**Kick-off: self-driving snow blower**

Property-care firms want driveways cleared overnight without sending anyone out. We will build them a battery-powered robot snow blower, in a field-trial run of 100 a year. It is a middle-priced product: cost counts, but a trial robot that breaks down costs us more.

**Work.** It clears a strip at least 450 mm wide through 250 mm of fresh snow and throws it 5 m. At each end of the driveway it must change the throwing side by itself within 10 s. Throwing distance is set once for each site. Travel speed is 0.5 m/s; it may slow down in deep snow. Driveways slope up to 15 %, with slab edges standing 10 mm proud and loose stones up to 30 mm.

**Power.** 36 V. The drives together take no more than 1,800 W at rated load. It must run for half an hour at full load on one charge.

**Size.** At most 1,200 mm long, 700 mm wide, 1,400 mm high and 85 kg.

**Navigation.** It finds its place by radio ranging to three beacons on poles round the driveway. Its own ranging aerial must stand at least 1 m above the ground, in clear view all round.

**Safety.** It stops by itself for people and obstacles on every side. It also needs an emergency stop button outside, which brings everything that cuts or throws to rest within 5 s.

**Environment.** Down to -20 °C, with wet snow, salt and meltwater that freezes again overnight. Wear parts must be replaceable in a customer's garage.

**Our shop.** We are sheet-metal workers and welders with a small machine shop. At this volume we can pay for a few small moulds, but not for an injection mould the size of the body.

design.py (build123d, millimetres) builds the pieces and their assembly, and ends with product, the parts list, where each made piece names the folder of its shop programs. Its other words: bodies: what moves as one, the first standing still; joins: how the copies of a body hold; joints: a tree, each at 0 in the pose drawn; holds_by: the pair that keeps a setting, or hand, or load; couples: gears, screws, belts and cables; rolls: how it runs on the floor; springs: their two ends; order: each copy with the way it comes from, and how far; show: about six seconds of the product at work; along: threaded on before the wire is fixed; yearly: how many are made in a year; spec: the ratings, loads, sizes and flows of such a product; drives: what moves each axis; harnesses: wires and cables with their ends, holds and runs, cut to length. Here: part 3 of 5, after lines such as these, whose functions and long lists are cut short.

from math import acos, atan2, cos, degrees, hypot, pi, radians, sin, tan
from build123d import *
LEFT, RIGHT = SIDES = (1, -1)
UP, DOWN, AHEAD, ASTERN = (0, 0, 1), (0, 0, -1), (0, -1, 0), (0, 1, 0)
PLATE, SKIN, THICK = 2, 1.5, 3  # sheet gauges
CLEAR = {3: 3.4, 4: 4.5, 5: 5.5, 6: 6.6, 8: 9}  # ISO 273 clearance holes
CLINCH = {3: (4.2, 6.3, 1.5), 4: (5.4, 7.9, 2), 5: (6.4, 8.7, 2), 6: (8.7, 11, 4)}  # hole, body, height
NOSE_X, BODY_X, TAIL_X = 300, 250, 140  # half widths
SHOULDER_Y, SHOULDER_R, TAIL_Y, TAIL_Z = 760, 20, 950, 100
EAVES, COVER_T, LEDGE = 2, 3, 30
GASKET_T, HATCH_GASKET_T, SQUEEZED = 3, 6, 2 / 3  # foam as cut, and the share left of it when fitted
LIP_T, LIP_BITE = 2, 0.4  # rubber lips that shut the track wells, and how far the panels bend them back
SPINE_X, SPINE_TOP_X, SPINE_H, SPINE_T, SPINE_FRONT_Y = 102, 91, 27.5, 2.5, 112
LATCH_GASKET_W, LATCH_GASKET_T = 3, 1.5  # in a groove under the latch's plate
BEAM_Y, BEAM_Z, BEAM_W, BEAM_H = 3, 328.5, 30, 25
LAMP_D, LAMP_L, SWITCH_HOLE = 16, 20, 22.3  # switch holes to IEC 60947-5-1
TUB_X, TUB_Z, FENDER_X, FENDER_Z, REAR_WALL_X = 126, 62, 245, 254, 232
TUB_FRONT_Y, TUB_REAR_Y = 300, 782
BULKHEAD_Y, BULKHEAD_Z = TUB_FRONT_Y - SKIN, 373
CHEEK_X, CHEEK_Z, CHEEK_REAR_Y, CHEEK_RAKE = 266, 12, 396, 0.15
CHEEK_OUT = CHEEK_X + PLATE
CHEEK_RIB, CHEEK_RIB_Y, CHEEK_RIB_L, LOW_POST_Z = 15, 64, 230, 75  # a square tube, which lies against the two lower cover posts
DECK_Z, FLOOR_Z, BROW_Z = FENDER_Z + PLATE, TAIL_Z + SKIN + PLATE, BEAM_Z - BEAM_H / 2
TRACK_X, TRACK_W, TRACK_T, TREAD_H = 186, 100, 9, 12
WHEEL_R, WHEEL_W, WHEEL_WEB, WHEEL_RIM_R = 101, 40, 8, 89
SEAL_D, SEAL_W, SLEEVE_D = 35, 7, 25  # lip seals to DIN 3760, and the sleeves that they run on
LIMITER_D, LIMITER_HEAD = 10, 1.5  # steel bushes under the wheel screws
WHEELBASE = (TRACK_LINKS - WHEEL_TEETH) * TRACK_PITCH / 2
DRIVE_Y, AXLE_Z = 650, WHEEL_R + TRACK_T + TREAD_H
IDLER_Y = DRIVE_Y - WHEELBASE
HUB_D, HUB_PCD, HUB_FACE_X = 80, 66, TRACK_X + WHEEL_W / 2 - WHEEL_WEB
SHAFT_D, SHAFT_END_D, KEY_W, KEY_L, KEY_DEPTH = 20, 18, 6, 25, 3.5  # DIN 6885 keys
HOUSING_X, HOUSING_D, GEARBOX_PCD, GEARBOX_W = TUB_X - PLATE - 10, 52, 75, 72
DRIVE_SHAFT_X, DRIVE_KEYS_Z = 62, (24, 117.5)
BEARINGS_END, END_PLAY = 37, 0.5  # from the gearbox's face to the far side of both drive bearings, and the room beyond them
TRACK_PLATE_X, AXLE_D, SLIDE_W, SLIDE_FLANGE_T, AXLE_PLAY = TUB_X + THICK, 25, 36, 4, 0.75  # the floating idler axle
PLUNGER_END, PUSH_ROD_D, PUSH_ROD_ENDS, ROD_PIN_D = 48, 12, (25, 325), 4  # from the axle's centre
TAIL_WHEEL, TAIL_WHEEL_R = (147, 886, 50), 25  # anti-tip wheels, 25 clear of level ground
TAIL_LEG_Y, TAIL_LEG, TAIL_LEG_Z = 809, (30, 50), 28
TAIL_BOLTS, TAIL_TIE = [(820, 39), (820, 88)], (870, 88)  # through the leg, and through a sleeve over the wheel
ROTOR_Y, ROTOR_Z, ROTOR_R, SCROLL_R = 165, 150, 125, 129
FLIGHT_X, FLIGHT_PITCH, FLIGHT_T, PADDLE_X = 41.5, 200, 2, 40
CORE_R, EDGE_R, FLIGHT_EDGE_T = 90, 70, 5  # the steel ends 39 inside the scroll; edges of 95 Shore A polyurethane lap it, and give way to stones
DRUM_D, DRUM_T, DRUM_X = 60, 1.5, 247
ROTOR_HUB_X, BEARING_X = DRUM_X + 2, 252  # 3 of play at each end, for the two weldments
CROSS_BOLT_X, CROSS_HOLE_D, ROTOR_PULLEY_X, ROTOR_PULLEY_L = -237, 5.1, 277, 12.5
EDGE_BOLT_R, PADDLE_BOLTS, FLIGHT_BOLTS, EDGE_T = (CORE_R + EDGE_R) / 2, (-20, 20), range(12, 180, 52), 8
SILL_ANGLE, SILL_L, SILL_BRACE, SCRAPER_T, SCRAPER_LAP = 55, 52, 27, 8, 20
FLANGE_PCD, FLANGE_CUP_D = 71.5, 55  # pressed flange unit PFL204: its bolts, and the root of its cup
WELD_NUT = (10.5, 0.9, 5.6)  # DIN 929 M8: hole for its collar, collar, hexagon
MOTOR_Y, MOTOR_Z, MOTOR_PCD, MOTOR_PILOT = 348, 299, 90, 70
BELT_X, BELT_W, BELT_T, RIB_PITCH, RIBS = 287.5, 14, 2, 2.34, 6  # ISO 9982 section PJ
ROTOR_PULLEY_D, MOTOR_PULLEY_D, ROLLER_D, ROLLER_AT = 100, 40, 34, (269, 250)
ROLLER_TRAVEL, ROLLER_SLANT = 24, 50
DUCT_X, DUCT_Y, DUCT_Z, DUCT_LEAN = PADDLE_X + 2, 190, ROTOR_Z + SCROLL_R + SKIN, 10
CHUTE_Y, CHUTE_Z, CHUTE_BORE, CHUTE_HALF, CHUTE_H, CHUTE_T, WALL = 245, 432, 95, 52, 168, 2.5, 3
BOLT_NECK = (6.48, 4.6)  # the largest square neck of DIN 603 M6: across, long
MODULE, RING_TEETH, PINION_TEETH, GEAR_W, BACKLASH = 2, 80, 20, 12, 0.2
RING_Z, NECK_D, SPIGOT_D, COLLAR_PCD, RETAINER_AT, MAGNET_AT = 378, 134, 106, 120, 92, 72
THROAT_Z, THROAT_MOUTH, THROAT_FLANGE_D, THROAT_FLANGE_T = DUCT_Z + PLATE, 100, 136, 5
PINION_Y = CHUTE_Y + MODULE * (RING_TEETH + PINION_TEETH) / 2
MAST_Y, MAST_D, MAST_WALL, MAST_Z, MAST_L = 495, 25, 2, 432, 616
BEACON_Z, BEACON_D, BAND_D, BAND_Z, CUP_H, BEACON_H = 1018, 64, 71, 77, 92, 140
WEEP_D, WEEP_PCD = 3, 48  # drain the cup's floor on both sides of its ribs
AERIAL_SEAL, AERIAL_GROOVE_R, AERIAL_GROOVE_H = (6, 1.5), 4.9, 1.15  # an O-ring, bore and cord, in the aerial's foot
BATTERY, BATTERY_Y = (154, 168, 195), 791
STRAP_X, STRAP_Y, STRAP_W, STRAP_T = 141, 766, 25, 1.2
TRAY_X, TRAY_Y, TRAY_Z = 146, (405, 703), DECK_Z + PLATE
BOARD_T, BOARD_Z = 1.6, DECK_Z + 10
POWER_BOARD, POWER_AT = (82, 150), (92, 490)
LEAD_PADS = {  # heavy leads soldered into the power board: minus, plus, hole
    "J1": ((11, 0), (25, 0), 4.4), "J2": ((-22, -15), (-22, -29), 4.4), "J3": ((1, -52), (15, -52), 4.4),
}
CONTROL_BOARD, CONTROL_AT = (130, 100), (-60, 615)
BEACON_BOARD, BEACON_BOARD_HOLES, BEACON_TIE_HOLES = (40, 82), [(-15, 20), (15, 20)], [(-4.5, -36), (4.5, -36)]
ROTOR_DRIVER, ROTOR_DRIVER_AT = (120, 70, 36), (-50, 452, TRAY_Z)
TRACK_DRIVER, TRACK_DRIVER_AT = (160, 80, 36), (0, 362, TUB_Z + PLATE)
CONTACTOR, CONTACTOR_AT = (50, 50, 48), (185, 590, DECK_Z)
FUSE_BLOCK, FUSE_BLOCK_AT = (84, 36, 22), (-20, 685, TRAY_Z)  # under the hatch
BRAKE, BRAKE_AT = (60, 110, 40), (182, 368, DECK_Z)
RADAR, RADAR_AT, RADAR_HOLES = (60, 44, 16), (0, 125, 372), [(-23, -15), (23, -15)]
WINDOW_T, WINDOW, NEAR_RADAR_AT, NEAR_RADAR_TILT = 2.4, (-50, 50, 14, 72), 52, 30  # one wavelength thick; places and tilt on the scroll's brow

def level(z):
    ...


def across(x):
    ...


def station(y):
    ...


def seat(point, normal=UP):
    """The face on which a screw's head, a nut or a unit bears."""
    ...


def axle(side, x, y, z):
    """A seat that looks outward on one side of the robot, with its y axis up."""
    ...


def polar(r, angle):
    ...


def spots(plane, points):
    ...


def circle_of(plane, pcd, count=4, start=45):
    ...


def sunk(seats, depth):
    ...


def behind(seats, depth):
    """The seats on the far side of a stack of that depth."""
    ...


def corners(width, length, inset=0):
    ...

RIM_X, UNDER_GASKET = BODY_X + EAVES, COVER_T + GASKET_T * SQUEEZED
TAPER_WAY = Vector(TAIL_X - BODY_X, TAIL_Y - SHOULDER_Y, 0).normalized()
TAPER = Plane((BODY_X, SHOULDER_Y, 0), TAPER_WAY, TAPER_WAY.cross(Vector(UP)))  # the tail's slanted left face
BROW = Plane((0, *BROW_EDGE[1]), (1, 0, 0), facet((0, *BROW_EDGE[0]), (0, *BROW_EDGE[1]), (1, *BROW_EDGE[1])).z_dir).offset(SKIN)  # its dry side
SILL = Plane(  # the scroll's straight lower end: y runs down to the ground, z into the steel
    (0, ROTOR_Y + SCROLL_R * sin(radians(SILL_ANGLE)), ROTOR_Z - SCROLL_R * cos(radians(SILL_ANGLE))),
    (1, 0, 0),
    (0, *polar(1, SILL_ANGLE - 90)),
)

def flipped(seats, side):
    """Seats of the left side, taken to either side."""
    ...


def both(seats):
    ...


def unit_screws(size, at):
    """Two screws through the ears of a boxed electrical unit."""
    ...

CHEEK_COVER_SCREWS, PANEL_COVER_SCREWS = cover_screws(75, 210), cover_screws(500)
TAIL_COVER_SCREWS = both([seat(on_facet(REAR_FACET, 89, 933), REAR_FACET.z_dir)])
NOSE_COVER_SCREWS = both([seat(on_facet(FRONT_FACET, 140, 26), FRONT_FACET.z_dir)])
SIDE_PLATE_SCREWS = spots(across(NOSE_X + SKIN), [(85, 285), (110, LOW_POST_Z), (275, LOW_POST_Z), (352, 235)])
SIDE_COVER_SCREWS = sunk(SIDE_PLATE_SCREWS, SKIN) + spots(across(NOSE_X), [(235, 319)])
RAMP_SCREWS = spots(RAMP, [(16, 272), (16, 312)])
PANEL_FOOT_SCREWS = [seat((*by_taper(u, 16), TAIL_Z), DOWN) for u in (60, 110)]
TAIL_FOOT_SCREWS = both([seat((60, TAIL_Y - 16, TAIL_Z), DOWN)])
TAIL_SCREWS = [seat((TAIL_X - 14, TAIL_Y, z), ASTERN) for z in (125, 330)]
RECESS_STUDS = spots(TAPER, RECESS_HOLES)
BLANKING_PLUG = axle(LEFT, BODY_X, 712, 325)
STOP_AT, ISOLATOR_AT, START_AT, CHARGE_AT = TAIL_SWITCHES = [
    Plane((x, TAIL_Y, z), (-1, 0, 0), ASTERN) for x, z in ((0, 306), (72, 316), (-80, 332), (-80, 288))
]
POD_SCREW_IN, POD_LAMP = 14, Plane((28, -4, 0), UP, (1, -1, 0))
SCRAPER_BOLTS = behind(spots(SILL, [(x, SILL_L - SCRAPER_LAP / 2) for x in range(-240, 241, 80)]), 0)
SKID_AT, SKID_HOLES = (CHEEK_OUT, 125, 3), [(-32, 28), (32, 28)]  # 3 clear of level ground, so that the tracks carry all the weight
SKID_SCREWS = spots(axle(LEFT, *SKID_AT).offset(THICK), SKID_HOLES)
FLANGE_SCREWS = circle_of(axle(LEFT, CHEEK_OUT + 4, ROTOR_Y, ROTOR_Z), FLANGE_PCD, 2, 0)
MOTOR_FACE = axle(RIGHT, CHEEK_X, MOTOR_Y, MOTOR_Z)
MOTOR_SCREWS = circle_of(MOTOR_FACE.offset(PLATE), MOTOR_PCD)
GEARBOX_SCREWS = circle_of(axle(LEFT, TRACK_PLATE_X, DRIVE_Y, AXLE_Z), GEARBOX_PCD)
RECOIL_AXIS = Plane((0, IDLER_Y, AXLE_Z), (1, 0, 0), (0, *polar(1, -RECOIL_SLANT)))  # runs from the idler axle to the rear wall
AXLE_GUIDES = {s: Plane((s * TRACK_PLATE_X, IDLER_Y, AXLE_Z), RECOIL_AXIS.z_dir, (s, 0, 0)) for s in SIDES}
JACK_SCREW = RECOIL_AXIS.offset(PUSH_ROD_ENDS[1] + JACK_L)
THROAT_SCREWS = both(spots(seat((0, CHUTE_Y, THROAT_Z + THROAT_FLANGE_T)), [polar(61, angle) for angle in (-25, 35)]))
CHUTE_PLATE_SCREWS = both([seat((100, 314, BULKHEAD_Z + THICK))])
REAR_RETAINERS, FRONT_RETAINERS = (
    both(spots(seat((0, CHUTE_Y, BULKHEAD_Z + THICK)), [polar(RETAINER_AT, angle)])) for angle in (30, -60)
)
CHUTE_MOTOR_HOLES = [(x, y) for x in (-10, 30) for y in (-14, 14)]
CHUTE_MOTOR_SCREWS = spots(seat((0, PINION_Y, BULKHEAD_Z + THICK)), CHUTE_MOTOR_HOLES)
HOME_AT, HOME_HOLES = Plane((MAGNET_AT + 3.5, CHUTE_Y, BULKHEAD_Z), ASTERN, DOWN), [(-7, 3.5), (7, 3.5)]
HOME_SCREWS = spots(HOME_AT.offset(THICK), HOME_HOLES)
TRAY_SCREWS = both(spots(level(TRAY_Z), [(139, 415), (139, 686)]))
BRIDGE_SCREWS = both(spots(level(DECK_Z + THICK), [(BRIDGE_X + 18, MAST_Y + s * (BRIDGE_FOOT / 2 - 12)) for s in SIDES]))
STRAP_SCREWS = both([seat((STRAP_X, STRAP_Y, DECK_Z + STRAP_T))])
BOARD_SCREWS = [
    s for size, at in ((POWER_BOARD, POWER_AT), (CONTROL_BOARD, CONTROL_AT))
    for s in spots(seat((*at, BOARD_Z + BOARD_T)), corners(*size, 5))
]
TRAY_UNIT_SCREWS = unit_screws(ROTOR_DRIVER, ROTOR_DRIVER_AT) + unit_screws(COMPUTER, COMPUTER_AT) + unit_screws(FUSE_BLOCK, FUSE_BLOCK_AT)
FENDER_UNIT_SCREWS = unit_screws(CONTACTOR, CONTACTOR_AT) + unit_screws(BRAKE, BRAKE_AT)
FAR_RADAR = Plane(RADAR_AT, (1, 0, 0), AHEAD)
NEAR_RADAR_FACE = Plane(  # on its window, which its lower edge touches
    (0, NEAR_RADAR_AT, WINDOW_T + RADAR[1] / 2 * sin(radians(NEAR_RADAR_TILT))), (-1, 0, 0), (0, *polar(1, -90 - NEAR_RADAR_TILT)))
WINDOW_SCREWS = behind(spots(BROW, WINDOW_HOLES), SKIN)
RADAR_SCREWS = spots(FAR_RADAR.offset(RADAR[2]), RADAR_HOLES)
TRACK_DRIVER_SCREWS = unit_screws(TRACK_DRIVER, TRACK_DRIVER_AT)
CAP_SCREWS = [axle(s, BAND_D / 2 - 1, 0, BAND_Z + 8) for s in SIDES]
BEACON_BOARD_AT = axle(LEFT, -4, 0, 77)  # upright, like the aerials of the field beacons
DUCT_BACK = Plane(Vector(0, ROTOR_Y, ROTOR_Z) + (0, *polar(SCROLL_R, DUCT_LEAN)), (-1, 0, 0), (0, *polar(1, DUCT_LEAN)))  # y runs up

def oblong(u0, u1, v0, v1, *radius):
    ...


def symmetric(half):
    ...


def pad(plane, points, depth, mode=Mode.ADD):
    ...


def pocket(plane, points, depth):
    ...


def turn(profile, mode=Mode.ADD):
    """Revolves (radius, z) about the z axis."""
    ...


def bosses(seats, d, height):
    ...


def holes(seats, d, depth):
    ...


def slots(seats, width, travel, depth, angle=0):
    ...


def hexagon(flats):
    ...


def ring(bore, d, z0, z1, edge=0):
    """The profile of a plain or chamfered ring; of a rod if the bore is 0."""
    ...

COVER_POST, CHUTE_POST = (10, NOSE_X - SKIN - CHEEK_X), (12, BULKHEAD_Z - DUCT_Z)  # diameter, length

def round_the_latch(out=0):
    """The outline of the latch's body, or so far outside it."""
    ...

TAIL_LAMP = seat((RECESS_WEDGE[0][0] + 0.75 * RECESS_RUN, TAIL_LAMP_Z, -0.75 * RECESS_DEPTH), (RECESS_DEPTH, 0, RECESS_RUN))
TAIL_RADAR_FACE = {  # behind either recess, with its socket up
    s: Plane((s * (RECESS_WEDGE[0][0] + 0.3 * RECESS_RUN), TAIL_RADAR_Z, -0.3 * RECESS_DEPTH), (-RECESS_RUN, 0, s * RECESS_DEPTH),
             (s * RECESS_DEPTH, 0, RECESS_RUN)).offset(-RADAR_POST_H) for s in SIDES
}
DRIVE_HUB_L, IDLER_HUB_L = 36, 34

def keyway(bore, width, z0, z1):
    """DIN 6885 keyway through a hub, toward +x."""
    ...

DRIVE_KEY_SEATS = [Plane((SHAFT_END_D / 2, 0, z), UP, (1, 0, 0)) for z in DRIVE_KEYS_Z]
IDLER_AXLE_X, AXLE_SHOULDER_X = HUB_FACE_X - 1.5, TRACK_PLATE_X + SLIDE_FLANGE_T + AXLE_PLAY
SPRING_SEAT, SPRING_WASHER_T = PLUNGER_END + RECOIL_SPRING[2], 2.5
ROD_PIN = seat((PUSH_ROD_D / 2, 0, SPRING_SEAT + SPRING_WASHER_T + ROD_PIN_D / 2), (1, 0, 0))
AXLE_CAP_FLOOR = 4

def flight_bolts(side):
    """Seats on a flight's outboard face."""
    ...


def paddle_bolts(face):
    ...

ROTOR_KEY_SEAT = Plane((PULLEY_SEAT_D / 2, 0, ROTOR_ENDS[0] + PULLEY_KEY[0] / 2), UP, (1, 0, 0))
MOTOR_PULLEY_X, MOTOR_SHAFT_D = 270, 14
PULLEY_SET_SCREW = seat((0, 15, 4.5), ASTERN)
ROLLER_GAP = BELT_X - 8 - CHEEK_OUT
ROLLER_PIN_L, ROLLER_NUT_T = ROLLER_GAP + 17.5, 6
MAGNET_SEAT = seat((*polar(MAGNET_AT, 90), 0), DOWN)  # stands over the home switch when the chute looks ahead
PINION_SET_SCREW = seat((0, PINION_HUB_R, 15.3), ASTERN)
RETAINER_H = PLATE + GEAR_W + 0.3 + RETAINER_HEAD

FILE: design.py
def make_beacon_cup():
    r, socket = BEACON_D / 2, MAST_Z + MAST_L - BEACON_Z
    with BuildPart() as part:
        turn([(MAST_D / 2 + 1, 0), (r - 2, 0), (r, 2), (r, CUP_H - 0.5), (r - 0.5, CUP_H), (r - WALL, CUP_H), (r - WALL, WALL), (16.5, WALL),
              (16.5, socket + 4), (10, socket + 4), (10, socket + 2.4), (MAST_D / 2 + 0.2, socket - 0.2), (MAST_D / 2 + 0.2, 1)])
        for screw in spots(BEACON_BOARD_AT, BEACON_BOARD_HOLES):  # two ribs rise above the rim, where a driver reaches them
            x, y, z = screw.origin
            pad(station(y + 3), [(x, WALL), (x, z + 4), (x - 11, z + 4), (x - 11, CUP_H), (x - 21, CUP_H - 20), (x - 21, WALL)], 6)
            holes([screw], 2.3, 10)
        holes(CAP_SCREWS, 4, 8)
        holes(circle_of(level(WALL), WEEP_PCD, 2, 0), WEEP_D, WALL)
    return part.part


def make_beacon_cap():
    """Shares the cup's origin."""
    r, skirt, shoulder = BAND_D / 2, BEACON_D / 2 + 0.4, 114
    with BuildPart() as part:
        turn([(skirt + 0.5, BAND_Z), (r, BAND_Z), (r, shoulder - 2, 3), (26, shoulder + 6, 2), (25, BEACON_H, 7), (3.3, BEACON_H),
              (3.3, BEACON_H - WALL), (22, BEACON_H - WALL, 4), (23, shoulder + 4), (r - 6.5, shoulder - 3), (r - 6.5, CUP_H),
              (skirt, CUP_H), (skirt, BAND_Z + 0.5)])
        pad(station(3 - r), oblong(-11, 11, BAND_Z + 6, shoulder - 8, 2), 4)  # label pad
        holes(sunk(CAP_SCREWS, -1), 7, 1)
        holes(CAP_SCREWS, CLEAR[3], 4)
    return part.part


# ---------------------------------------------------------------- electrics


def make_electronics_tray():
    with BuildPart() as part:
        pad(level(DECK_Z), oblong(-TRAY_X, TRAY_X, *TRAY_Y, 4), PLATE)
        holes(TRAY_SCREWS, 6, PLATE)
        holes(sunk(TRAY_UNIT_SCREWS, THICK), CLINCH[4][0], PLATE)
        holes(BOARD_SCREWS, 4.2, BOARD_Z + BOARD_T - DECK_Z)
    return part.part


def bare_board(size):
    with BuildPart() as part:
        pad(level(0), corners(*size), BOARD_T)
        holes(spots(level(BOARD_T), corners(*size, 5)), 3.2, BOARD_T)
    return part.part


def make_power_board():
    with BuildPart() as part:
        add(bare_board(POWER_BOARD))
        for *pads, d in LEAD_PADS.values():
            holes(spots(level(BOARD_T), pads), d, BOARD_T)
    return part.part


def make_control_board():
    return bare_board(CONTROL_BOARD)


def make_beacon_board():
    with BuildPart() as part:
        pad(level(0), corners(*BEACON_BOARD), BOARD_T)
        holes(spots(level(BOARD_T), BEACON_BOARD_HOLES + BEACON_TIE_HOLES), 3.2, BOARD_T)
    return part.part


# ---------------------------------------------------------------- standard parts


def shank(d, length):
    tip = min(0.6, 0.12 * d)
    return [(0, -length), (d / 2 - tip, -length), (d / 2, tip - length), (d / 2, 0)]


def make_button_screw(d, length):
    """ISO 7380."""
    head, height, key = {3: (5.7, 1.65, 2), 4: (7.6, 2.2, 2.5), 5: (9.5, 2.75, 3), 6: (10.5, 3.3, 4), 8: (14, 4.4, 5)}[d]
    with BuildPart() as part:
        turn([*shank(d, length), (head / 2, 0), (head / 2, 0.15 * height), (0.45 * head, 0.4 * height), (0.24 * head, height), (0, height)])
        pocket(level(height), hexagon(key), -0.6 * height)
    return part.part


def make_cap_screw(d, length):
    """ISO 4762."""
    head, key = {4: (7, 3), 5: (8.5, 4), 6: (10, 5), 8: (13, 6)}[d]
    with BuildPart() as part:
        turn([*shank(d, length), (head / 2, 0), (head / 2, 0.9 * d), (0.45 * head, d), (0, d)])
        pocket(level(d), hexagon(key), -0.55 * d)
    return part.part


def make_roller_screw():
    """ISO 10642, M6 x 40."""
    with BuildPart() as part:
        turn([*shank(6, 40)[:-1], (3, -3.72), (6.72, 0), (0, 0)])
        pocket(level(0), hexagon(4), -2.5)
    return part.part


def make_hex_bolt(d, length):
    """ISO 4017."""
    flats, height = {5: (8, 3.5), 8: (13, 5.3)}[d]
    with BuildPart() as part:
        turn([*shank(d, length), (0, 0)])
        pad(level(0), hexagon(flats), height)
    return part.part


def make_flange_screw():
    """ISO 7380-2, M5 x 10."""
    with BuildPart() as part:
        add(make_button_screw(5, 10))
        turn(ring(6, 11.8, 0, 1))
    return part.part


def make_carriage_bolt():
    """DIN 603, M6 x 16: its square neck runs in the chute's slot, which keeps it from turning, and ends in the hood's square hole."""
    square, length = BOLT_NECK
    with BuildPart() as part:
        turn([*shank(6, 16), (8.25, 0), (8.25, 0.8), (4, 3.5), (0, 3.8)])
        pad(level(0), corners(square, square), -length)
    return part.part


def make_set_screw(d, length):
    with BuildPart() as part:
        turn([*shank(d, length), (0, 0)])
        pocket(level(0), hexagon(d / 2), -d / 2)
    return part.part


def make_tapping_screw():
    with BuildPart() as part:
        turn([(0, -9.5), (0.3, -9.5), (1.45, -7.2), (1.45, 0), (2.75, 0), (2.75, 1.4), (1.8, 2.4), (0, 2.4)])
    return part.part


def make_nut(d, flats, height, collar=0):
    with BuildPart() as part:
        pad(level(0), hexagon(flats), height)
        if collar:
            turn([(0, height), (0.47 * flats, height), (0.4 * flats, height + collar), (0, height + collar)])
        holes([level(height + collar)], d, height + collar)
    return part.part


def make_ring(bore, d, z0, z1):
    """Washers, bearing rings, seals, standoffs, studs, inserts and magnets."""
    with BuildPart() as part:
        turn(ring(bore, d, z0, z1))
    return part.part


def make_turned(*profile):
    with BuildPart() as part:
        turn(profile)
    return part.part


def make_clinch_nut(d):
    hole, body, height = CLINCH[d]
    return make_turned((d / 2, -0.9), (hole / 2, -0.9), (hole / 2, 0), (body / 2, 0), (body / 2, height), (d / 2, height))


def make_limiter():
    """The wheel screw clamps it to the hub, metal on metal, and it drives the plastic wheel like a dowel."""
    r = LIMITER_D / 2 + 0.05  # its knurl is left out
    return make_turned((3.2, -WHEEL_WEB), (r - 0.3, -WHEEL_WEB), (r, 0.5 - WHEEL_WEB), (r, 0), (7, 0), (7, LIMITER_HEAD), (3.2, LIMITER_HEAD))


def make_key(length, width, depth, round_ends=True):
    """DIN 6885, form A or B; its origin lies on the shaft's surface."""
    with BuildPart() as part:
        with BuildSketch(level(-depth)):
            SlotOverall(length, width) if round_ends else Rectangle(length, width)
        extrude(amount=width)
    return part.part


def make_weld_nut():
    """DIN 929 M8 as welded, with its centring collar in the sheet."""
    hole, collar, height = WELD_NUT
    with BuildPart() as part:
        add(make_nut(8, 14, height))
        turn(ring(8, hole - 0.1, -collar, 0))
    return part.part


def make_o_ring(bore, cord):
    with BuildPart() as part:
        Torus((bore + cord) / 2, cord / 2)
    return part.part


# ---------------------------------------------------------------- bought units


WORM_RISE, TRACK_MOTOR_END, OUTPUT_END = 38, 180, -16.5


def make_track_gearmotor():
    """Worm gearbox with a flange on both faces, and its motor pointing ahead."""
    half = GEARBOX_W / 2
    with BuildPart() as part:
        pad(level(3 - half), oblong(-50, 50, -50, 72, 14), GEARBOX_W - 6)
        turn(ring(0, 88, -half, half))
        turn(ring(0, 41.95, -half - 3, half + 3, 0.3))
        motor = Plane((-50, WORM_RISE, 0), (0, 1, 0), (-1, 0, 0))
        pad(motor.offset(-14), oblong(-35, 35, -35, 35, 8), 24)
        bosses([motor], 68, TRACK_MOTOR_END - 50)
        holes([level(half + 3)], 30.2, GEARBOX_W + 6)
        for face in (level(half), seat((0, 0, -half), DOWN)):
            holes(circle_of(face, GEARBOX_PCD), 6, 14)
    return part.part


def make_gearbox_output():
    half = GEARBOX_W / 2
    with BuildPart() as part:
        turn([(9, OUTPUT_END), (15, OUTPUT_END), (15, half), (13.4, half + 3), (10.3, half + 3), (9, half)])
        keyway(SHAFT_END_D, KEY_W, OUTPUT_END, half + 3)
    return part.part


def make_flange_bearing():
    with BuildPart() as part:
        pad(level(0), [(56, 0, 9), (0, 42, 32), (-56, 0, 9), (0, -42, 32)], 4)
        turn([(0, -5), (23, -5), (FLANGE_CUP_D / 2, 0), (FLANGE_CUP_D / 2, 4), (23, 8), (0, 8)])
        holes([level(8)], 28.4, 13)
        holes(circle_of(level(4), FLANGE_PCD, 2, 0), CLEAR[8], 4)
    return part.part


BEARING_SET_SCREWS = [seat((*polar(SHAFT_D / 2 + 5, angle), BEARING_X + 5 - CHEEK_OUT), (*polar(1, angle), 0)) for angle in (-45, -135)]


def make_flange_bearing_inner():
    with BuildPart() as part:
        turn(ring(SHAFT_D, 28.3, BEARING_X - CHEEK_OUT, ROTOR_PULLEY_X - CHEEK_OUT))
        holes(BEARING_SET_SCREWS, 5, 6)
    return part.part


ROTOR_MOTOR_L = 140


def make_rotor_motor():
    """80 mm frame, flange at z = 0."""
    with BuildPart() as part:
        pad(level(0), oblong(-40, 40, -40, 40, 6), -14)
        pad(level(0), oblong(-39, 39, -39, 39, 22), 20 - ROTOR_MOTOR_L)
        turn(ring(0, 72, -ROTOR_MOTOR_L, 0, 2))
        bosses([level(0)], MOTOR_PILOT, 2.5)
        holes([level(2.5)], 17.2, 100)
        holes([level(-19)], 39, 72)
        holes(circle_of(level(0), MOTOR_PCD), 6, 14)
    return part.part


def make_rotor_motor_shaft():
    with BuildPart() as part:
        turn([(0, -97), (8.5, -97), (8.5, -90), (19, -90), (19, -20), (8.5, -20), (8.5, 4), (6.99, 4), (6.99, 28.5), (6.5, 29), (0, 29)])
        pad(level(7), oblong(0, 9, -2.5, 2.5), 20)
    return part.part

def make_belt():
    """Runs round both pulleys, with the roller on its back; the ribs are left out"""
    wheels = [((ROTOR_Y, ROTOR_Z), ROTOR_PULLEY_D / 2), ((MOTOR_Y, MOTOR_Z), MOTOR_PULLEY_D / 2), (ROLLER_AT, -ROLLER_D / 2 - BELT_T)]
    normals = []
    for (a, ra), (b, rb) in zip(wheels, wheels[1:] + wheels[:1]):
        span = Vector(b) - Vector(a)
        normals.append(degrees(atan2(span.Y, span.X) - acos((ra - rb) / span.length)))
    with BuildPart() as part:
        with BuildSketch():
            for grow, mode in ((BELT_T, Mode.ADD), (0, Mode.SUBTRACT)):
                point = lambda k, angle: Vector(wheels[k][0]) + Vector(polar(wheels[k][1] + grow, angle))
                with BuildLine():
                    for k, (_, r) in enumerate(wheels):
                        on, off = normals[k - 1], normals[k]
                        wrap = (off - on) % 360 - (360 if r < 0 else 0)
                        Line(point(k - 1, on), point(k, on))
                        ThreePointArc(point(k, on), point(k, on + wrap / 2), point(k, off))
                make_face(mode=mode)
        extrude(amount=BELT_W / 2, both=True)
    return part.part


CHUTE_MOTOR_END = (108, 0, -20)


def make_chute_motor():
    with BuildPart() as part:
        pad(level(0), oblong(-18, 40, -20, 20, 5), -36)
        bosses([seat(CHUTE_MOTOR_END, (-1, 0, 0))], 31, 70)
        bosses([level(0)], 14, 2.5)
        holes([level(2.5)], 8.1, 30)
        holes(spots(level(0), CHUTE_MOTOR_HOLES), 4, 9)
    return part.part


def make_chute_motor_shaft():
    with BuildPart() as part:
        turn(ring(0, 7.98, -27, 25, 0.4))
        pocket(level(12), oblong(-4, 4, 3, 5), 13)
    return part.part


def make_knob(stud=0):
    """Five-lobed knob, M6, with a nut or with a stud."""
    with BuildPart() as part:
        turn([(0, 0), (8, 0), (8, 5), (14, 7), (14, 16, 2), (0, 16)])
        holes(circle_of(level(16), 33, 5), 11, 16)
        if stud:
            turn([*shank(6, stud), (0, 0)])
        else:
            holes([seat((0, 0, 0), DOWN)], 6, 13)
    return part.part


def make_lamp(lens):
    return make_turned((0, -LAMP_L), (LAMP_D / 2 - 1, -LAMP_L), (LAMP_D / 2, 2 - LAMP_L), (LAMP_D / 2, 0), (lens / 2, 0), (lens / 2, 6, 4), (0, 6))


def make_tail_lamp():
    with BuildPart() as part:
        add(make_lamp(32))
        pocket(level(-LAMP_L), corners(*PLUGS["JST PH 2"][:2]), PLUGS["JST PH 2"][2])
    return part.part


def make_aerial():
    groove = [(3, AERIAL_GROOVE_H), (AERIAL_GROOVE_R, AERIAL_GROOVE_H), (AERIAL_GROOVE_R, 0)]
    return make_turned((0, -10), (3, -10), *groove, (6, 0), (6, 16), (4, 22), (3.5, 87, 2), (0, 87))


def make_latch():
    """Flush lift-and-turn latch with a sealed spindle, which snaps into the hatch over its own gasket."""
    with BuildPart() as part:
        pad(level(0), oblong(-21, 21, -47, 30, 4), 2.5)
        pocket(level(2.5), oblong(-10, 10, -47, -40), -1.5)  # thumb notch
        pocket(level(0), round_the_latch(LATCH_GASKET_W), LATCH_GASKET_T * SQUEEZED)
        pad(level(LATCH_GASKET_T), round_the_latch(), -16 - LATCH_GASKET_T)
        holes([level(2.5)], 8.1, 19)
    return part.part


def make_latch_gasket():
    with BuildPart() as part:
        pad(level(0), round_the_latch(LATCH_GASKET_W), LATCH_GASKET_T)
        pocket(level(0), round_the_latch(), LATCH_GASKET_T)
    return part.part


def make_latch_cam():
    """Its bent wings draw the hatch down onto the gasket."""
    reach = SPINE_H + COVER_T
    with BuildPart() as part:
        pad(level(2.6), oblong(-13, 13, -30, 26, 4), 2.5)
        slots(spots(level(5.1), [(0, 14)]), 8, 5, 2.5, 90)  # finger hole
        turn(ring(0, 8, -reach, 2.6))
        pad(station(7), symmetric([(4, -reach), (12, -reach - 2.6), (12, -reach - 5), (4, -reach - 2.5)]), 33)
    return part.part


SWITCH_DEPTH = 38


def make_panel_device(*head):
    """A 22 mm barrel that goes through the tail panel from outside, with its own head."""
    return make_turned((0, -SWITCH_DEPTH), (10, -SWITCH_DEPTH), (10, -12), (11, -12), (11, 0), *head)


def make_mushroom():
    """Its fluted rim is turned to release it."""
    with BuildPart() as part:
        turn([(0, 6), (8, 6), (8, 23), (17, 23), (17, 43), (31, 43, 2), (31, 62, 6), (0, 68)])
        holes(circle_of(level(68), 88, 6, 0), 32, 25)
    return part.part


def terminals(seats):
    """M6 terminal bolts, with room for a lug under the head."""
    bosses(seats, 6, 2)
    for s in seats:
        pad(s.offset(2), hexagon(10), 4)


ISOLATOR_POLES = behind(spots(level(0), [(0, 13), (0, -13)]), 32)
CONTACTOR_POLES = spots(level(CONTACTOR[2]), [(0, 14), (0, -14)])
FUSE_POLES = spots(level(FUSE_BLOCK[2]), [(33, 9.5), (33, -9.5)])
BRAKE_POLES = spots(level(BRAKE[2]), [(-18, y) for y in range(-45, 46, 18)])  # three to the motor, three to the driver


def make_isolator():
    with BuildPart() as part:
        turn([(0, -32), (22, -32), (22, -SKIN), (11, -SKIN), (11, 9), (6, 10), (6, 15), (0, 15)])
        pad(across(-2), oblong(-10, 10, 14, 26, 3), 4)
        terminals(ISOLATOR_POLES)
    return part.part


PLUGS = {  # socket mouths: along the pins, across them, deep
    "SB50": (36, 16.5, 15), "XT90": (21.5, 10.5, 10), "XT60": (16, 8.7, 8), "XT30": (10.7, 5.7, 6), "MR30": (12.2, 6, 6),
    "JST XH 2": (7.8, 6.2, 5), "JST XH 3": (10.3, 6.2, 5), "JST XH 4": (12.8, 6.2, 5), "JST XH 5": (15.3, 6.2, 5),
    "JST PH 2": (6.4, 5, 5), "JST PH 4": (10.4, 5, 5),
}
SOCKET_H = 3
SOCKETS = {  # on the lids of the boxed units: plug, x, y
    "Battery": {"power": ("SB50", 45, -55), "charge": ("XT30", -50, 62), "data": ("JST XH 3", -50, -62)},
    "Rotor driver": {"power": ("XT90", 42, 0), "hall": ("JST XH 5", -44, -8), "bus": ("JST XH 4", -44, 22)},
    "Track driver": {"power": ("XT90", 20, -20), "bus": ("JST XH 4", -20, -20), "left": ("MR30", 66, 10),
                     "left hall": ("JST XH 5", 42, 24), "right": ("MR30", -66, 10), "right hall": ("JST XH 5", -42, 24)},
    "Computer": {"bus": ("JST XH 4", -18, 0)},
    "Contactor": {"coil": ("JST XH 2", -17, 0)},
    "Fuse block": {"logic": ("JST XH 2", 15, 0)},
    "Rotor brake": {"coil": ("JST XH 2", 18, 40)},
}
PHASE_POLES = spots(level(ROTOR_DRIVER[2]), [(x, -24) for x in (-22, -4, 14)])


def sockets(unit, top):
    for plug, x, y in SOCKETS[unit].values():
        w, h, depth = PLUGS[plug]
        mouth = seat((x, y, top + SOCKET_H))
        pad(mouth, corners(w + 2.4, h + 2.4), -SOCKET_H)
        pocket(mouth, corners(w, h), -depth)
        if h > 8:
            pad(mouth, corners(1, h), -depth)  # wall between the poles
            bosses(spots(mouth.offset(-depth), [(s * w / 4, 0) for s in SIDES]), h / 2.5, depth - 2)


def make_unit(unit, size, poles=(), fuse_lid=False):
    """A boxed electrical unit on a base plate with two ears."""
    w, length, h = size
    with BuildPart() as part:
        pad(level(0), oblong(-w / 2, w / 2, -length / 2, length / 2, 5), h)
        pad(level(0), oblong(-w / 2 - 13, w / 2 + 13, -length / 4, length / 4, 4), THICK)
        holes(unit_screws(size, (0, 0, 0)), CLEAR[4], THICK)
        sockets(unit, h)
        if poles:
            terminals(poles)
        if fuse_lid:
            pad(level(h), oblong(-38, 6, -14, 16, 3), 10)
    return part.part


def make_battery():
    w, length, h = BATTERY
    with BuildPart() as part:
        pad(level(0), oblong(-w / 2, w / 2, -length / 2, length / 2, 10), h)
        chamfer(part.faces().sort_by(Axis.Z)[0].edges(), 3)
        pad(station(42), [(-50, h), (-50, h + 32, 10), (50, h + 32, 10), (50, h)], 16)  # carrying handle
        pocket(station(42), [(-42, h), (-42, h + 23, 5), (42, h + 23, 5), (42, h)], 16)
        sockets("Battery", h)
    return part.part


def make_strap():
    """Its two halves are screwed to the fenders by their eyelets, and meet in a cam buckle on the battery, right under the hatch."""
    x, top, t = BATTERY[0] / 2, FLOOR_Z + SKIN + BATTERY[2] - DECK_Z, STRAP_T
    run = [(0, top), (x, top), (STRAP_X - 9, 0), (STRAP_X + 11, 0)]
    with BuildPart() as part:
        pad(station(STRAP_W / 2), run + [(u and u + t / 3, v + t) for u, v in reversed(run)], STRAP_W)
        holes([seat((STRAP_X, 0, t))], CLEAR[5], t)
        mirror(about=Plane.YZ)
        pad(level(top), oblong(-20, 20, -16, 16, 3), 8)
        pad(station(11), [(-14, top + 8), (24, top + 8), (24, top + 10), (-14, top + 12, 2)], 22)
    return part.part


RADAR_SOCKET = Plane((0, -RADAR[1] / 2, RADAR[2] / 2), (1, 0, 0), AHEAD)


def make_radar():
    """One looks far ahead through the cover, one down across the intake's mouth, and two aside and astern."""
    w, h, depth = RADAR
    with BuildPart() as part:
        pad(level(0), oblong(-w / 2, w / 2, -h / 2, h / 2, 4), depth)
        holes(spots(level(depth), RADAR_HOLES), CLEAR[4], depth)
        pocket(RADAR_SOCKET, corners(*PLUGS["JST PH 4"][:2]), -PLUGS["JST PH 4"][2])
    return part.part


def make_home_switch():
    with BuildPart() as part:
        pad(level(0), oblong(-11.5, 11.5, -7, 7), THICK)
        pad(level(0), oblong(-11.5, 11.5, -7, 0), 6)
        holes(spots(level(THICK), HOME_HOLES), 3.2, THICK)
    return part.part


def make_tie_mount():
    with BuildPart() as part:
        pad(level(0), oblong(-9.5, 9.5, -9.5, 9.5, 2), 1.5)
        pad(level(0), oblong(-4.5, 4.5, -3, 3), 5)
        pocket(station(3), oblong(-2.7, 2.7, 1.5, 3.5), 6)
    return part.part


# ---------------------------------------------------------------- where each copy goes, in the order of assembly

# Every screw in a metal thread without a lock nut is set with medium threadlocker.
PLACES, BODIES, JOINS, ORDER = {}, {"frame": []}, [], []
HERE, FROM_ABOVE = [Plane.XY], (0, 0, 180)
HAND = {LEFT: "left", RIGHT: "right"}


def place(piece, where, body="frame", **joins):
    """Lists one copy with its body and its joins (weld="Tub-1"), and gives its name."""
    PLACES.setdefault(piece, []).append(where.location if isinstance(where, Plane) else where)
    name = f"{piece}-{len(PLACES[piece])}"
    BODIES.setdefault(body, []).append(name)
    for kind, others in joins.items():
        JOINS.extend([name, other, kind] for other in ([others] if isinstance(others, str) else others))
    return name


def put(steps, names, way, travel, after=None):
    """A step of the order; after is a move that comes before the last, given outward."""
    way = [round(v, 6) for v in way]
    how = {"path": [[v * travel for v in way], after]} if after else {"from": way, "travel": travel}
    steps.append({"put": names, **(how if steps else {})})


def fit(steps, piece, seats, travel=30, way=None, body="frame", after=None, **joins):
    """Places a copy on each seat; each comes along its seat's normal, unless a way is given."""
    batches = {}
    for s in seats:
        batches.setdefault(tuple(round(v, 6) for v in way or s.z_dir), []).append(place(piece, s, body, **joins))
    for direction, names in batches.items():
        put(steps, names, direction, travel, after)
    return [name for names in batches.values() for name in names]


def fit_unit(steps, fixed, moving, where, body, travel=40, way=None, base="frame", **joins):
    """A bought unit's fixed and moving part, in one step."""
    names = [place(fixed, where, base, **joins), place(moving, where, body)]
    put(steps, names, way or where.z_dir, travel)
    return names


def fit_group(steps, name, own, way=None, travel=0, **how):
    steps.append({"group": name, "steps": own})
    steps.append({"put": ["@" + name], **({"from": list(way), "travel": travel} if way else how)})


def fit_on_washers(steps, screw, washer, thickness, seats, travel=30):
    fit(steps, washer, seats)
    fit(steps, screw, sunk(seats, -thickness), travel)


def clinch(steps, d, screws, stack, sheet):
    """Self-clinching nuts on the far side of the stack under each screw."""
    fit(steps, f"Clinch nut M{d}", behind(screws, stack), 6, press=sheet)


def weld_chassis():
    """MIG welds throughout, which also shut the slots; the battery tray is spot welded, and a fixture holds beam and tail legs."""
    fit(ORDER, "Tub", HERE)
    clinch(ORDER, 5, sunk(TRAY_SCREWS, PLATE) + sunk(BRIDGE_SCREWS, THICK) + sunk(STRAP_SCREWS, STRAP_T), PLATE, "Tub-1")
    clinch(ORDER, 4, FENDER_UNIT_SCREWS + TRACK_DRIVER_SCREWS, THICK + PLATE, "Tub-1")
    for s in SIDES:  # plugs in the housing's hole and the axle's window locate it while its rim is welded
        fit(ORDER, "Track plate", [Pos((s - 1) * (TUB_X + THICK / 2), 0, 0)], way=(s, 0, 0), weld="Tub-1")
    floor = []
    fit(ORDER, "Rear wall", HERE, way=ASTERN, weld="Tub-1")
    fit(ORDER, "Jack plate", HERE, 60, weld=["Tub-1", "Rear wall-1"])
    fit(ORDER, "Jack boss", [JACK_SCREW], 60, weld=["Rear wall-1", "Jack plate-1"])
    fit(floor, "Tail floor", HERE, weld=["Tub-1", "Rear wall-1"])
    clinch(floor, 5, both(PANEL_FOOT_SCREWS) + TAIL_FOOT_SCREWS, SKIN + PLATE, "Tail floor-1")
    fit_group(ORDER, "tail floor", floor, ASTERN, 100)
    fit(ORDER, "Battery tray", [seat((0, BATTERY_Y, FLOOR_Z))], 170, weld="Tail floor-1")
    fit(ORDER, "Tail leg", [seat((s * TAIL_WHEEL[0], TAIL_LEG_Y, TAIL_LEG_Z)) for s in SIDES], way=DOWN, weld=["Tail floor-1", "Rear wall-1"])

    intake, duct, deck, bulkhead = [], [], [], []
    fit(intake, "Scroll", HERE)
    back, = fit(duct, "Duct back", HERE, weld="Scroll-1")
    for s in SIDES:
        fit(duct, "Duct side", [Pos((s - 1) * (DUCT_X + PLATE / 2), 0, 0)], way=(s, 0, 0), weld=["Scroll-1", back, "Bulkhead-1", "Duct deck-1"])
    fit_group(intake, "duct", duct, DUCT_BACK.z_dir, 120)
    fit(deck, "Duct deck", HERE, weld=["Scroll-1", back, "Bulkhead-1"])
    clinch(deck, 5, THROAT_SCREWS, THROAT_FLANGE_T + PLATE, "Duct deck-1")
    fit(deck, "Chute post", sunk(FRONT_RETAINERS, THICK + CHUTE_POST[1]), weld="Duct deck-1")
    fit_group(intake, "duct deck", deck, UP, 60)
    fit(bulkhead, "Bulkhead", HERE, weld="Tub-1")
    clinch(bulkhead, 5, CHUTE_PLATE_SCREWS, THICK + SKIN, "Bulkhead-1")
    fit_group(intake, "bulkhead", bulkhead, ASTERN, 30)
    for s in SIDES:
        steps = []
        cheek, = fit(steps, f"Cheek {HAND[s]}", HERE, weld=["Scroll-1", "Bulkhead-1", "Tub-1"])
        clinch(steps, 6, flipped(SKID_SCREWS, s), THICK + PLATE, cheek)
        clinch(steps, 5, flipped(CHEEK_COVER_SCREWS, s), UNDER_GASKET + PLATE, cheek)
        fit(steps, "Weld nut M8", behind(flipped(FLANGE_SCREWS, s), 4 + PLATE), weld=cheek)
        fit(steps, "Cover post", flipped(sunk(SIDE_COVER_SCREWS, NOSE_X - CHEEK_X), s), weld=cheek)
        rib = Plane((s * (CHEEK_OUT + CHEEK_RIB / 2), CHEEK_RIB_Y, LOW_POST_Z - (COVER_POST[0] + CHEEK_RIB) / 2), (1, 0, 0), ASTERN)
        fit(steps, "Cheek rib", [rib], 40, (s, 0, 0), weld=cheek)
        fit_group(intake, f"{HAND[s]} cheek", steps, (s, 0, 0), 60)
    fit(intake, "Front beam", [seat((0, BEAM_Y, BEAM_Z))], 60, weld=["Cheek left-1", "Cheek right-1", "Scroll-1"])
    for s, screw in zip(SIDES, NOSE_COVER_SCREWS):
        steps = []
        tab, = fit(steps, "Cover bracket", [seat((screw.origin.X, 0, 0))], weld="Front beam-1")
        clinch(steps, 5, [screw], UNDER_GASKET + PLATE, tab)
        fit_group(intake, f"{HAND[s]} cover bracket", steps, UP, 40)
    fit_group(ORDER, "intake", intake, AHEAD, 120)
    fit_tie_mounts("Tub-1", "Bulkhead-1", "Scroll-1")


def fit_drive_unit(s):
    at = lambda x: axle(s, x, DRIVE_Y, AXLE_Z)
    body, inward, outward, shaft_steps, unit = f"{HAND[s]} sprocket", (-s, 0, 0), (s, 0, 0), [], []
    keys = [at(DRIVE_SHAFT_X).location * k.location for k in DRIVE_KEY_SEATS]
    housing, = fit(unit, "Bearing housing", [at(HOUSING_X)])
    shaft, = fit(shaft_steps, "Drive shaft", [at(DRIVE_SHAFT_X)], body=body)
    for x, way in ((HOUSING_X + 3, inward), (HOUSING_X + 25, outward)):
        fit_unit(shaft_steps, "Bearing 6004 inner", "Bearing 6004 outer", at(x), "frame", 80, way, body, press=shaft)
    fit(shaft_steps, "Key", keys[:1], 10, (0, s, 0), body)
    fit_group(unit, f"{HAND[s]} shaft", shaft_steps, inward, 100)
    fit(unit, "Shaft seal", [at(HOUSING_X + 38.5)], 60, press=housing)
    gearbox = HOUSING_X - GEARBOX_W / 2
    put(unit, [place("Track gearmotor", axle(LEFT, s * gearbox, DRIVE_Y, AXLE_Z)), place("Gearbox output", at(gearbox), body)], inward, 70)
    fit(unit, "End washer", behind([at(gearbox + OUTPUT_END)], 0), body=body)
    fit(unit, "Screw M8x16", behind([at(gearbox + OUTPUT_END)], THICK), 45, body=body)
    fit_group(ORDER, f"{HAND[s]} drive", unit, path=[[-s * 40, 0, 0], [0, 0, 15], [-s * 35, 0, 0], [0, 0, 185]])
    fit(ORDER, "Screw M6x25", flipped(GEARBOX_SCREWS, s))
    fit(ORDER, "Drive spacer", [at(HOUSING_X + BEARINGS_END)], 60, body=body)
    fit(ORDER, "Key", keys[1:], 10, (0, s, 0), body)
    fit(ORDER, "Drive hub", [at(HUB_FACE_X)], 50, body=body)


def fit_track(s):
    """The slack track is opened round its two loose wheels; all three slide onto the hubs together, with the idler set back."""
    steps, outward = [], (s, 0, 0)
    faces = {f"{HAND[s]} {wheel}": Plane((s * (HUB_FACE_X + WHEEL_WEB), y, AXLE_Z), notch_way, outward)
             for wheel, y, notch_way in (("sprocket", DRIVE_Y, ASTERN), ("idler", IDLER_Y, AHEAD))}
    sprocket, idler = faces.values()
    wheels = [place("Track wheel", face, body) for body, face in faces.items()]
    middle = axle(s, TRACK_X, DRIVE_Y - WHEELBASE / 2, AXLE_Z)
    cord = place("Track cord", middle)
    moulding = [{"put": [cord]}, {"put": [place("Track", middle, overmould=cord)], "in_place": "poured"}]
    steps.append({"put": wheels})
    fit_group(steps, f"{HAND[s]} corded track", moulding, in_place="opened")
    for wheel, (body, face) in zip(wheels, faces.items()):
        fit(steps, "Compression limiter", circle_of(face, HUB_PCD), body=body, press=wheel)
    fit(steps, "Idler seal", [idler.offset(-SEAL_W)], body=f"{HAND[s]} idler", press=wheels[1])
    fit_group(ORDER, f"{HAND[s]} track", steps, outward, 150)
    for body, face in faces.items():
        fit(ORDER, "Wheel screw", circle_of(face.offset(LIMITER_HEAD), HUB_PCD), body=body)
    for face, cap, floor, body in ((sprocket, "End washer", THICK, f"{HAND[s]} sprocket"), (idler, "Axle cap", AXLE_CAP_FLOOR, "idler axle")):
        fit(ORDER, cap, [face.offset(-WHEEL_WEB)], body=body)
        fit(ORDER, "Screw M8x16", [face.offset(floor - WHEEL_WEB)], body=body)


def fit_idler_axle():
    """The greased strut goes into its boss first; the axle passes in front of it, and is set back onto its nose."""
    strut, ahead = [], -RECOIL_AXIS.z_dir
    fit(strut, "Push rod", [RECOIL_AXIS])
    fit(strut, "Rod pin", [Plane(RECOIL_AXIS.location * ROD_PIN.offset(-PUSH_ROD_D / 2).location)], press="Push rod-1")
    fit(strut, "Washer M12", [RECOIL_AXIS.offset(SPRING_SEAT)], 100, ahead)
    fit(strut, "Recoil spring", [RECOIL_AXIS.offset(PLUNGER_END)], 100, ahead)
    fit(strut, "Plunger", [RECOIL_AXIS], 40, ahead, "idler axle")
    fit_group(ORDER, "recoil strut", strut, path=[list(ahead * 80), [0, 0, 200]])
    ORDER.append({"put": [place("Idler axle", AXLE_GUIDES[LEFT].offset(-TRACK_PLATE_X), "idler axle")], "path": [list(ahead * 6), [340, 0, 0]]})
    fit(ORDER, "Slot cover", AXLE_GUIDES.values(), 90, body="idler axle", press="Idler axle-1")


def fit_running_gear():
    for s in SIDES:
        fit_drive_unit(s)
    fit(ORDER, "Track driver", [seat(TRACK_DRIVER_AT)], 200, after=(0, 60, 120))
    fit(ORDER, "Screw M4x8", TRACK_DRIVER_SCREWS, 320)
    fit_idler_axle()
    for s in SIDES:
        at, body, hub_steps = lambda x: axle(s, x, IDLER_Y, AXLE_Z), f"{HAND[s]} idler", []
        fit(ORDER, "Idler spacer", [at(AXLE_SHOULDER_X)], 90, body="idler axle")
        hub, = fit(hub_steps, "Idler hub", [at(HUB_FACE_X)], body=body)
        for depth in (24, 12):
            fit_unit(hub_steps, "Bearing 6004 outer", "Bearing 6004 inner", at(HUB_FACE_X - depth), "idler axle", base=body, press=hub)
        fit(hub_steps, "Idler seal", [at(HUB_FACE_X - IDLER_HUB_L + 1)], way=(-s, 0, 0), body=body, press=hub)
        fit_group(ORDER, f"{HAND[s]} idler hub", hub_steps, (s, 0, 0), 50)
        fit_track(s)

        x, y, z = TAIL_WHEEL
        half = TAIL_LEG[0] / 2
        for plate_x, way in ((s * x + half, 1), (s * x - half - THICK, -1)):
            fit(ORDER, "Tail arm", [axle(LEFT, plate_x, y, z)], way=(way, 0, 0))
        wheel = []
        fit(wheel, "Tail sleeve", [axle(s, x - half, y, z)])
        fit(wheel, "Tail wheel", [axle(s, x, y, z)], 40, body=f"{HAND[s]} tail wheel")
        fit_group(ORDER, f"{HAND[s]} tail wheel", wheel, ASTERN, 60)
        fit(ORDER, "Tail sleeve", [axle(s, x - half, *TAIL_TIE)], 100, ASTERN)
        bolts = [axle(s, x + half + THICK, *at) for at in [*TAIL_BOLTS, TAIL_TIE, (y, z)]]
        fit(ORDER, "Screw M6x45", bolts, 55)
        fit(ORDER, "Lock nut M6", behind(bolts, 2 * (half + THICK)), 15)
        fit(ORDER, "Skid", [axle(s, *SKID_AT)])
        fit_on_washers(ORDER, "Screw M6x12", "Washer M6", 1.6, flipped(SKID_SCREWS, s))
    fit(ORDER, "Jack screw", [JACK_SCREW], 50)
    fit(ORDER, "Scraper", [SILL.offset(SKIN)], 15)
    fit(ORDER, "Scraper bar", [SILL.offset(SKIN + SCRAPER_T)], 15)
    fit(ORDER, "Screw M5x20", SCRAPER_BOLTS)
    fit(ORDER, "Lock nut M5", behind(SCRAPER_BOLTS, SKIN + SCRAPER_T + PLATE), 12)


def fit_rotor():
    at = lambda s, x: axle(s, x, ROTOR_Y, ROTOR_Z)
    frame, steps, flights = at(LEFT, 0).location, [], []
    fit(steps, "Drum", [at(LEFT, 0)], body="rotor")
    for s, piece in ((RIGHT, "Rotor hub"), (LEFT, "Rotor plug")):
        fit(steps, piece, [at(s, ROTOR_HUB_X)], body="rotor", weld="Drum-1")
    blades = [Plane(frame * Rot(0, 0, angle) * Rot(-90, 0, 0)) for angle in (0, 180)]
    paddles = fit(steps, "Paddle", sunk(blades, THICK / 2), body="rotor", weld="Drum-1")
    for s in SIDES:
        for start, last in zip((0, 180), paddles[::s]):  # each helix is welded through, from its paddle to its stay
            for lap in range(2):
                angle = start + 180 * lap
                where = at(s, FLIGHT_X + lap * FLIGHT_PITCH / 2).location * Rot(0, 0, angle)
                outward = (0, 0, s * cos(radians(angle)))
                flight, nuts = [], [Plane(where * bolt.location) for bolt in flight_bolts(s)]
                last, = fit(flight, f"Flight {HAND[s]}", [where], way=outward, body="rotor", weld=["Drum-1", last])
                fit(flight, "Clinch nut M5", nuts, 6, body="rotor", press=last)
                fit_group(steps, f"{HAND[s]} flight {start} {lap}", flight, outward, 140)
                flights.append((s, where, outward, nuts))
            way = cos(radians(start))
            stay = Plane((s * DRUM_X, ROTOR_Y, ROTOR_Z + s * way * THICK / 2), (0, s * way, 0), (0, 0, -way))
            fit(steps, "Flight stay", [stay], way=(0, 0, s * way), body="rotor", weld=["Drum-1", last])
    for s, where, outward, nuts in flights:
        fit(steps, f"Flight edge {HAND[s]}", [where], 25, (-s, 0, 0), "rotor", after=list(Vector(outward) * 140))
        fit(steps, "Edge screw", behind(nuts, FLIGHT_T + FLIGHT_EDGE_T), 20, body="rotor")
    for blade in blades:
        fit(steps, "Paddle edge", [blade.offset(THICK / 2)], body="rotor")
        fit(steps, "Clamp bar", [blade.offset(THICK / 2 + EDGE_T)], body="rotor")
        bolts = paddle_bolts(blade.offset(THICK / 2 + EDGE_T + PLATE))
        fit(steps, "Screw M6x25", bolts, body="rotor")
        fit(steps, "Lock nut M6", behind(bolts, THICK + EDGE_T + PLATE), body="rotor")
    fit_group(ORDER, "rotor", steps, AHEAD, 320)
    shaft = Plane((0, ROTOR_Y, ROTOR_Z), UP, (1, 0, 0))
    fit(ORDER, "Rotor shaft", [shaft], 600, (-1, 0, 0), "rotor")
    for s in SIDES:
        unit = []  # its set screws are tightened last
        fit_unit(unit, "Flange bearing", "Flange bearing inner", at(s, CHEEK_OUT), "rotor")
        fit(unit, "Set screw M5", [Plane(at(s, CHEEK_OUT).location * screw.location) for screw in BEARING_SET_SCREWS], body="rotor")
        fit_group(ORDER, f"{HAND[s]} rotor bearing", unit, (s, 0, 0), 60)
        fit(ORDER, "Screw M8x12", flipped(FLANGE_SCREWS, s))
    cross = [seat((CROSS_BOLT_X, ROTOR_Y, ROTOR_Z - DRUM_D / 2), DOWN)]
    fit(ORDER, "Cross bolt", cross, 80, body="rotor")
    ORDER.append({"put": [place("Lock nut M5", *behind(cross, DRUM_D), "rotor")], "path": [[0, 0, 40], [-16, 0, 0], [0, -220, 0]]})
    fit(ORDER, "Pulley key", [shaft.location * ROTOR_KEY_SEAT.location], 10, UP, "rotor")
    fit(ORDER, "Rotor pulley", [Plane((-ROTOR_PULLEY_X, ROTOR_Y, ROTOR_Z), UP, (-1, 0, 0))], body="rotor")
    fit(ORDER, "End washer", [at(RIGHT, ROTOR_PULLEY_X + ROTOR_PULLEY_L)], body="rotor")
    fit(ORDER, "Screw M8x16", [at(RIGHT, ROTOR_PULLEY_X + ROTOR_PULLEY_L + THICK)], body="rotor")

    motor = [place("Rotor motor", MOTOR_FACE), place("Rotor motor shaft", MOTOR_FACE, "rotor motor")]
    ORDER.append({"put": motor, "path": [[85, 0, 0], [0, 40, 0], [0, 0, 140]]})
    fit(ORDER, "Screw M6x12", MOTOR_SCREWS)
    pulley = MOTOR_FACE.offset(MOTOR_PULLEY_X - CHEEK_X)
    fit(ORDER, "Motor pulley", [pulley], 40, body="rotor motor")
    fit(ORDER, "Set screw M4", [Plane(pulley.location * PULLEY_SET_SCREW.location)], 15, body="rotor motor")
    roller, base = [], axle(RIGHT, CHEEK_OUT, *ROLLER_AT)
    fit(roller, "Belt roller", [base.offset(ROLLER_GAP)], body="belt roller")
    for lift in (0, 8):
        fit_unit(roller, "Bearing 6001 outer", "Bearing 6001 inner", base.offset(ROLLER_GAP + lift), "frame", base="belt roller", press="Belt roller-1")
    fit(roller, "Roller pin", [base.offset(0.5)], 40)
    fit(roller, "Roller spacer", [base], way=(1, 0, 0))
    fit_group(ORDER, "belt roller", roller, (-1, 0, 0), 40)
    fit(ORDER, "Roller screw", [base.offset(0.5 + ROLLER_PIN_L)], 50)
    fit(ORDER, "Roller nut", [Plane((-CHEEK_X, *ROLLER_AT), (0, *polar(1, -ROLLER_SLANT)), (1, 0, 0))], 75, after=FROM_ABOVE)
    fit(ORDER, "Belt", [across(-BELT_X)], 40, (-1, 0, 0))  # slipped over the pulleys while the roller is slack


def fit_chute_drive():
    axis = lambda z: [seat((0, CHUTE_Y, z))]
    fit(ORDER, "Throat", axis(THROAT_Z), 120)
    fit_on_washers(ORDER, "Screw M5x12", "Washer M5", 1, THROAT_SCREWS)
    steps, pinion = [], Plane((0, PINION_Y, RING_Z + 0.6), polar(1, 180 / PINION_TEETH))
    fit(steps, "Chute plate", HERE)
    clinch(steps, 5, REAR_RETAINERS, THICK, "Chute plate-1")
    clinch(steps, 3, HOME_SCREWS, 2 * THICK, "Chute plate-1")
    clinch(steps, 4, RADAR_SCREWS, RADAR[2] + THICK, "Chute plate-1")
    fit(steps, "Radar", [FAR_RADAR])
    fit(steps, "Screw M4x25", RADAR_SCREWS)
    put(steps, [place("Chute motor", seat((0, PINION_Y, BULKHEAD_Z))),
                place("Chute motor shaft", pinion.offset(BULKHEAD_Z - pinion.origin.Z), "pinion")], DOWN, 40)
    fit(steps, "Screw M4x10", CHUTE_MOTOR_SCREWS)
    fit(steps, "Home switch", [HOME_AT])
    fit_on_washers(steps, "Screw M3x8", "Washer M3", 0.5, HOME_SCREWS)
    fit(steps, "Pinion", [pinion], body="pinion")
    fit(steps, "Set screw M4", [Plane(pinion.location * PINION_SET_SCREW.offset(-1).location)], 25, body="pinion")
    fit_group(ORDER, "chute drive", steps, UP, 60)
    fit(ORDER, "Screw M5x8", CHUTE_PLATE_SCREWS)
    fit(ORDER, "Slide ring", axis(BULKHEAD_Z + THICK))
    steps = []
    fit(steps, "Chute ring", axis(RING_Z), body="chute")
    fit(steps, "Magnet", [Pos(0, CHUTE_Y, RING_Z) * Pos(MAGNET_SEAT.origin)], 10, DOWN, "chute", glue="Chute ring-1")
    fit_group(ORDER, "chute ring", steps, UP, 40)
    fit(ORDER, "Retainer", REAR_RETAINERS + FRONT_RETAINERS, 70)
    fit(ORDER, "Screw M5x25", sunk(REAR_RETAINERS, -RETAINER_H))
    fit(ORDER, "Screw M5x30", sunk(FRONT_RETAINERS, -RETAINER_H), 40)


def fit_radar(steps, face, on):
    """Screws a radar by its face to the posts of a printed piece."""
    posts = behind(spots(face, RADAR_HOLES), 0)
    fit(steps, "Short insert M4", posts, 15, press=on)  # heat-set
    fit(steps, "Radar", [face.offset(-RADAR[2])], way=-face.z_dir)
    fit(steps, "Screw M4x20", sunk(posts, -RADAR[2]))

def fit_panels():
    steps = []
    window, = fit(steps, "Radar window", [BROW])
    fit_radar(steps, Plane(BROW.location * NEAR_RADAR_FACE.location), window)
    fit_group(ORDER, "near radar", steps, UP, 100)
    fit(ORDER, "Screw M5x12", WINDOW_SCREWS)
    fit_on_washers(ORDER, "Lock nut M5", "Washer M5", 1, behind(WINDOW_SCREWS, SKIN + WINDOW_T))
    for s in SIDES:
        pod = Plane((s * CHEEK_OUT, BEAM_Y, BEAM_Z), (s, 0, 0), (0, 0, s))
        name, = fit(ORDER, "Lamp pod", [pod], way=(s, 0, 0))
        fit(ORDER, "Tapping screw", [seat((s * (CHEEK_OUT - POD_SCREW_IN), BEAM_Y - BEAM_W / 2, BEAM_Z), AHEAD)], 12)
        fit(ORDER, "Front lamp", [Plane(pod.location * POD_LAMP.location)], glue=name)  # the lamps are bedded in sealant

        fit(ORDER, "Fender lip", [Plane((0, 0, DECK_Z + LIP_T / 2), (s, 0, 0), (0, 0, s))], way=UP, glue="Tub-1")
        fit(ORDER, "Wall lip", [Plane((0, TUB_REAR_Y - LIP_T / 2, 0), (s, 0, 0), (0, -s, 0))], way=(s, 0, 0), glue="Rear wall-1")
        steps = []
        panel, = fit(steps, f"Side panel {HAND[s]}", HERE)
        clinch(steps, 5, flipped(sunk(PANEL_COVER_SCREWS, UNDER_GASKET) + sunk(TAIL_SCREWS + RAMP_SCREWS, SKIN), s), SKIN, panel)
        fit(steps, "Panel stud", behind(flipped(RECESS_STUDS, s), 0), press=panel)
        taper = Plane((s * BODY_X, SHOULDER_Y, 0), (TAPER_WAY.X, s * TAPER_WAY.Y, 0), flipped([TAPER], s)[0].z_dir)
        fit(steps, f"Lamp recess {HAND[s]}", [taper], 20, tuple(-taper.z_dir))
        fit(steps, "Lock nut M5", behind(flipped(RECESS_STUDS, s), SKIN + WALL), 12)
        fit(steps, "Tail lamp", [Plane(taper.location * lamp.location) for lamp in flipped([TAIL_LAMP], s)], 50, glue=f"Lamp recess {HAND[s]}-1")
        fit_radar(steps, Plane(taper.location * TAIL_RADAR_FACE[s].location), f"Lamp recess {HAND[s]}-1")
        fit(steps, "Blanking plug", flipped([BLANKING_PLUG], s), press=panel)  # its barb is left out
        fit_group(ORDER, f"{HAND[s]} panel", steps, (s, 0, 0), 80)
        fit(ORDER, "Screw M5x8", flipped(PANEL_FOOT_SCREWS, s))
        fit(ORDER, f"Side cover {HAND[s]}", HERE, 60, (s, 0, 0))
        fit(ORDER, "Side plate", [Pos((s - 1) * (NOSE_X + SKIN / 2), 0, 0)], way=(s, 0, 0))
        fit(ORDER, "Screw M5x10", flipped(SIDE_PLATE_SCREWS + SIDE_COVER_SCREWS[-1:], s))
        fit(ORDER, "Screw M5x8", flipped(RAMP_SCREWS, s))
    steps = []
    fit(steps, "Tail panel", HERE)
    clinch(steps, 5, TAIL_COVER_SCREWS, UNDER_GASKET + SKIN, "Tail panel-1")
    fit_unit(steps, "Stop switch", "Stop button", STOP_AT, "stop button", 50)
    fit(steps, "Start button", [START_AT], 50)
    fit(steps, "Charge socket", [CHARGE_AT], 50)
    fit(steps, "Panel nut", behind([STOP_AT, START_AT, CHARGE_AT], SKIN), 50)
    fit(steps, "Isolator", [ISOLATOR_AT], 40, AHEAD)
    fit(steps, "Panel nut", [ISOLATOR_AT], 40)
    fit_group(ORDER, "tail panel", steps, ASTERN, 60)
    fit(ORDER, "Screw M5x8", both(TAIL_SCREWS) + TAIL_FOOT_SCREWS)
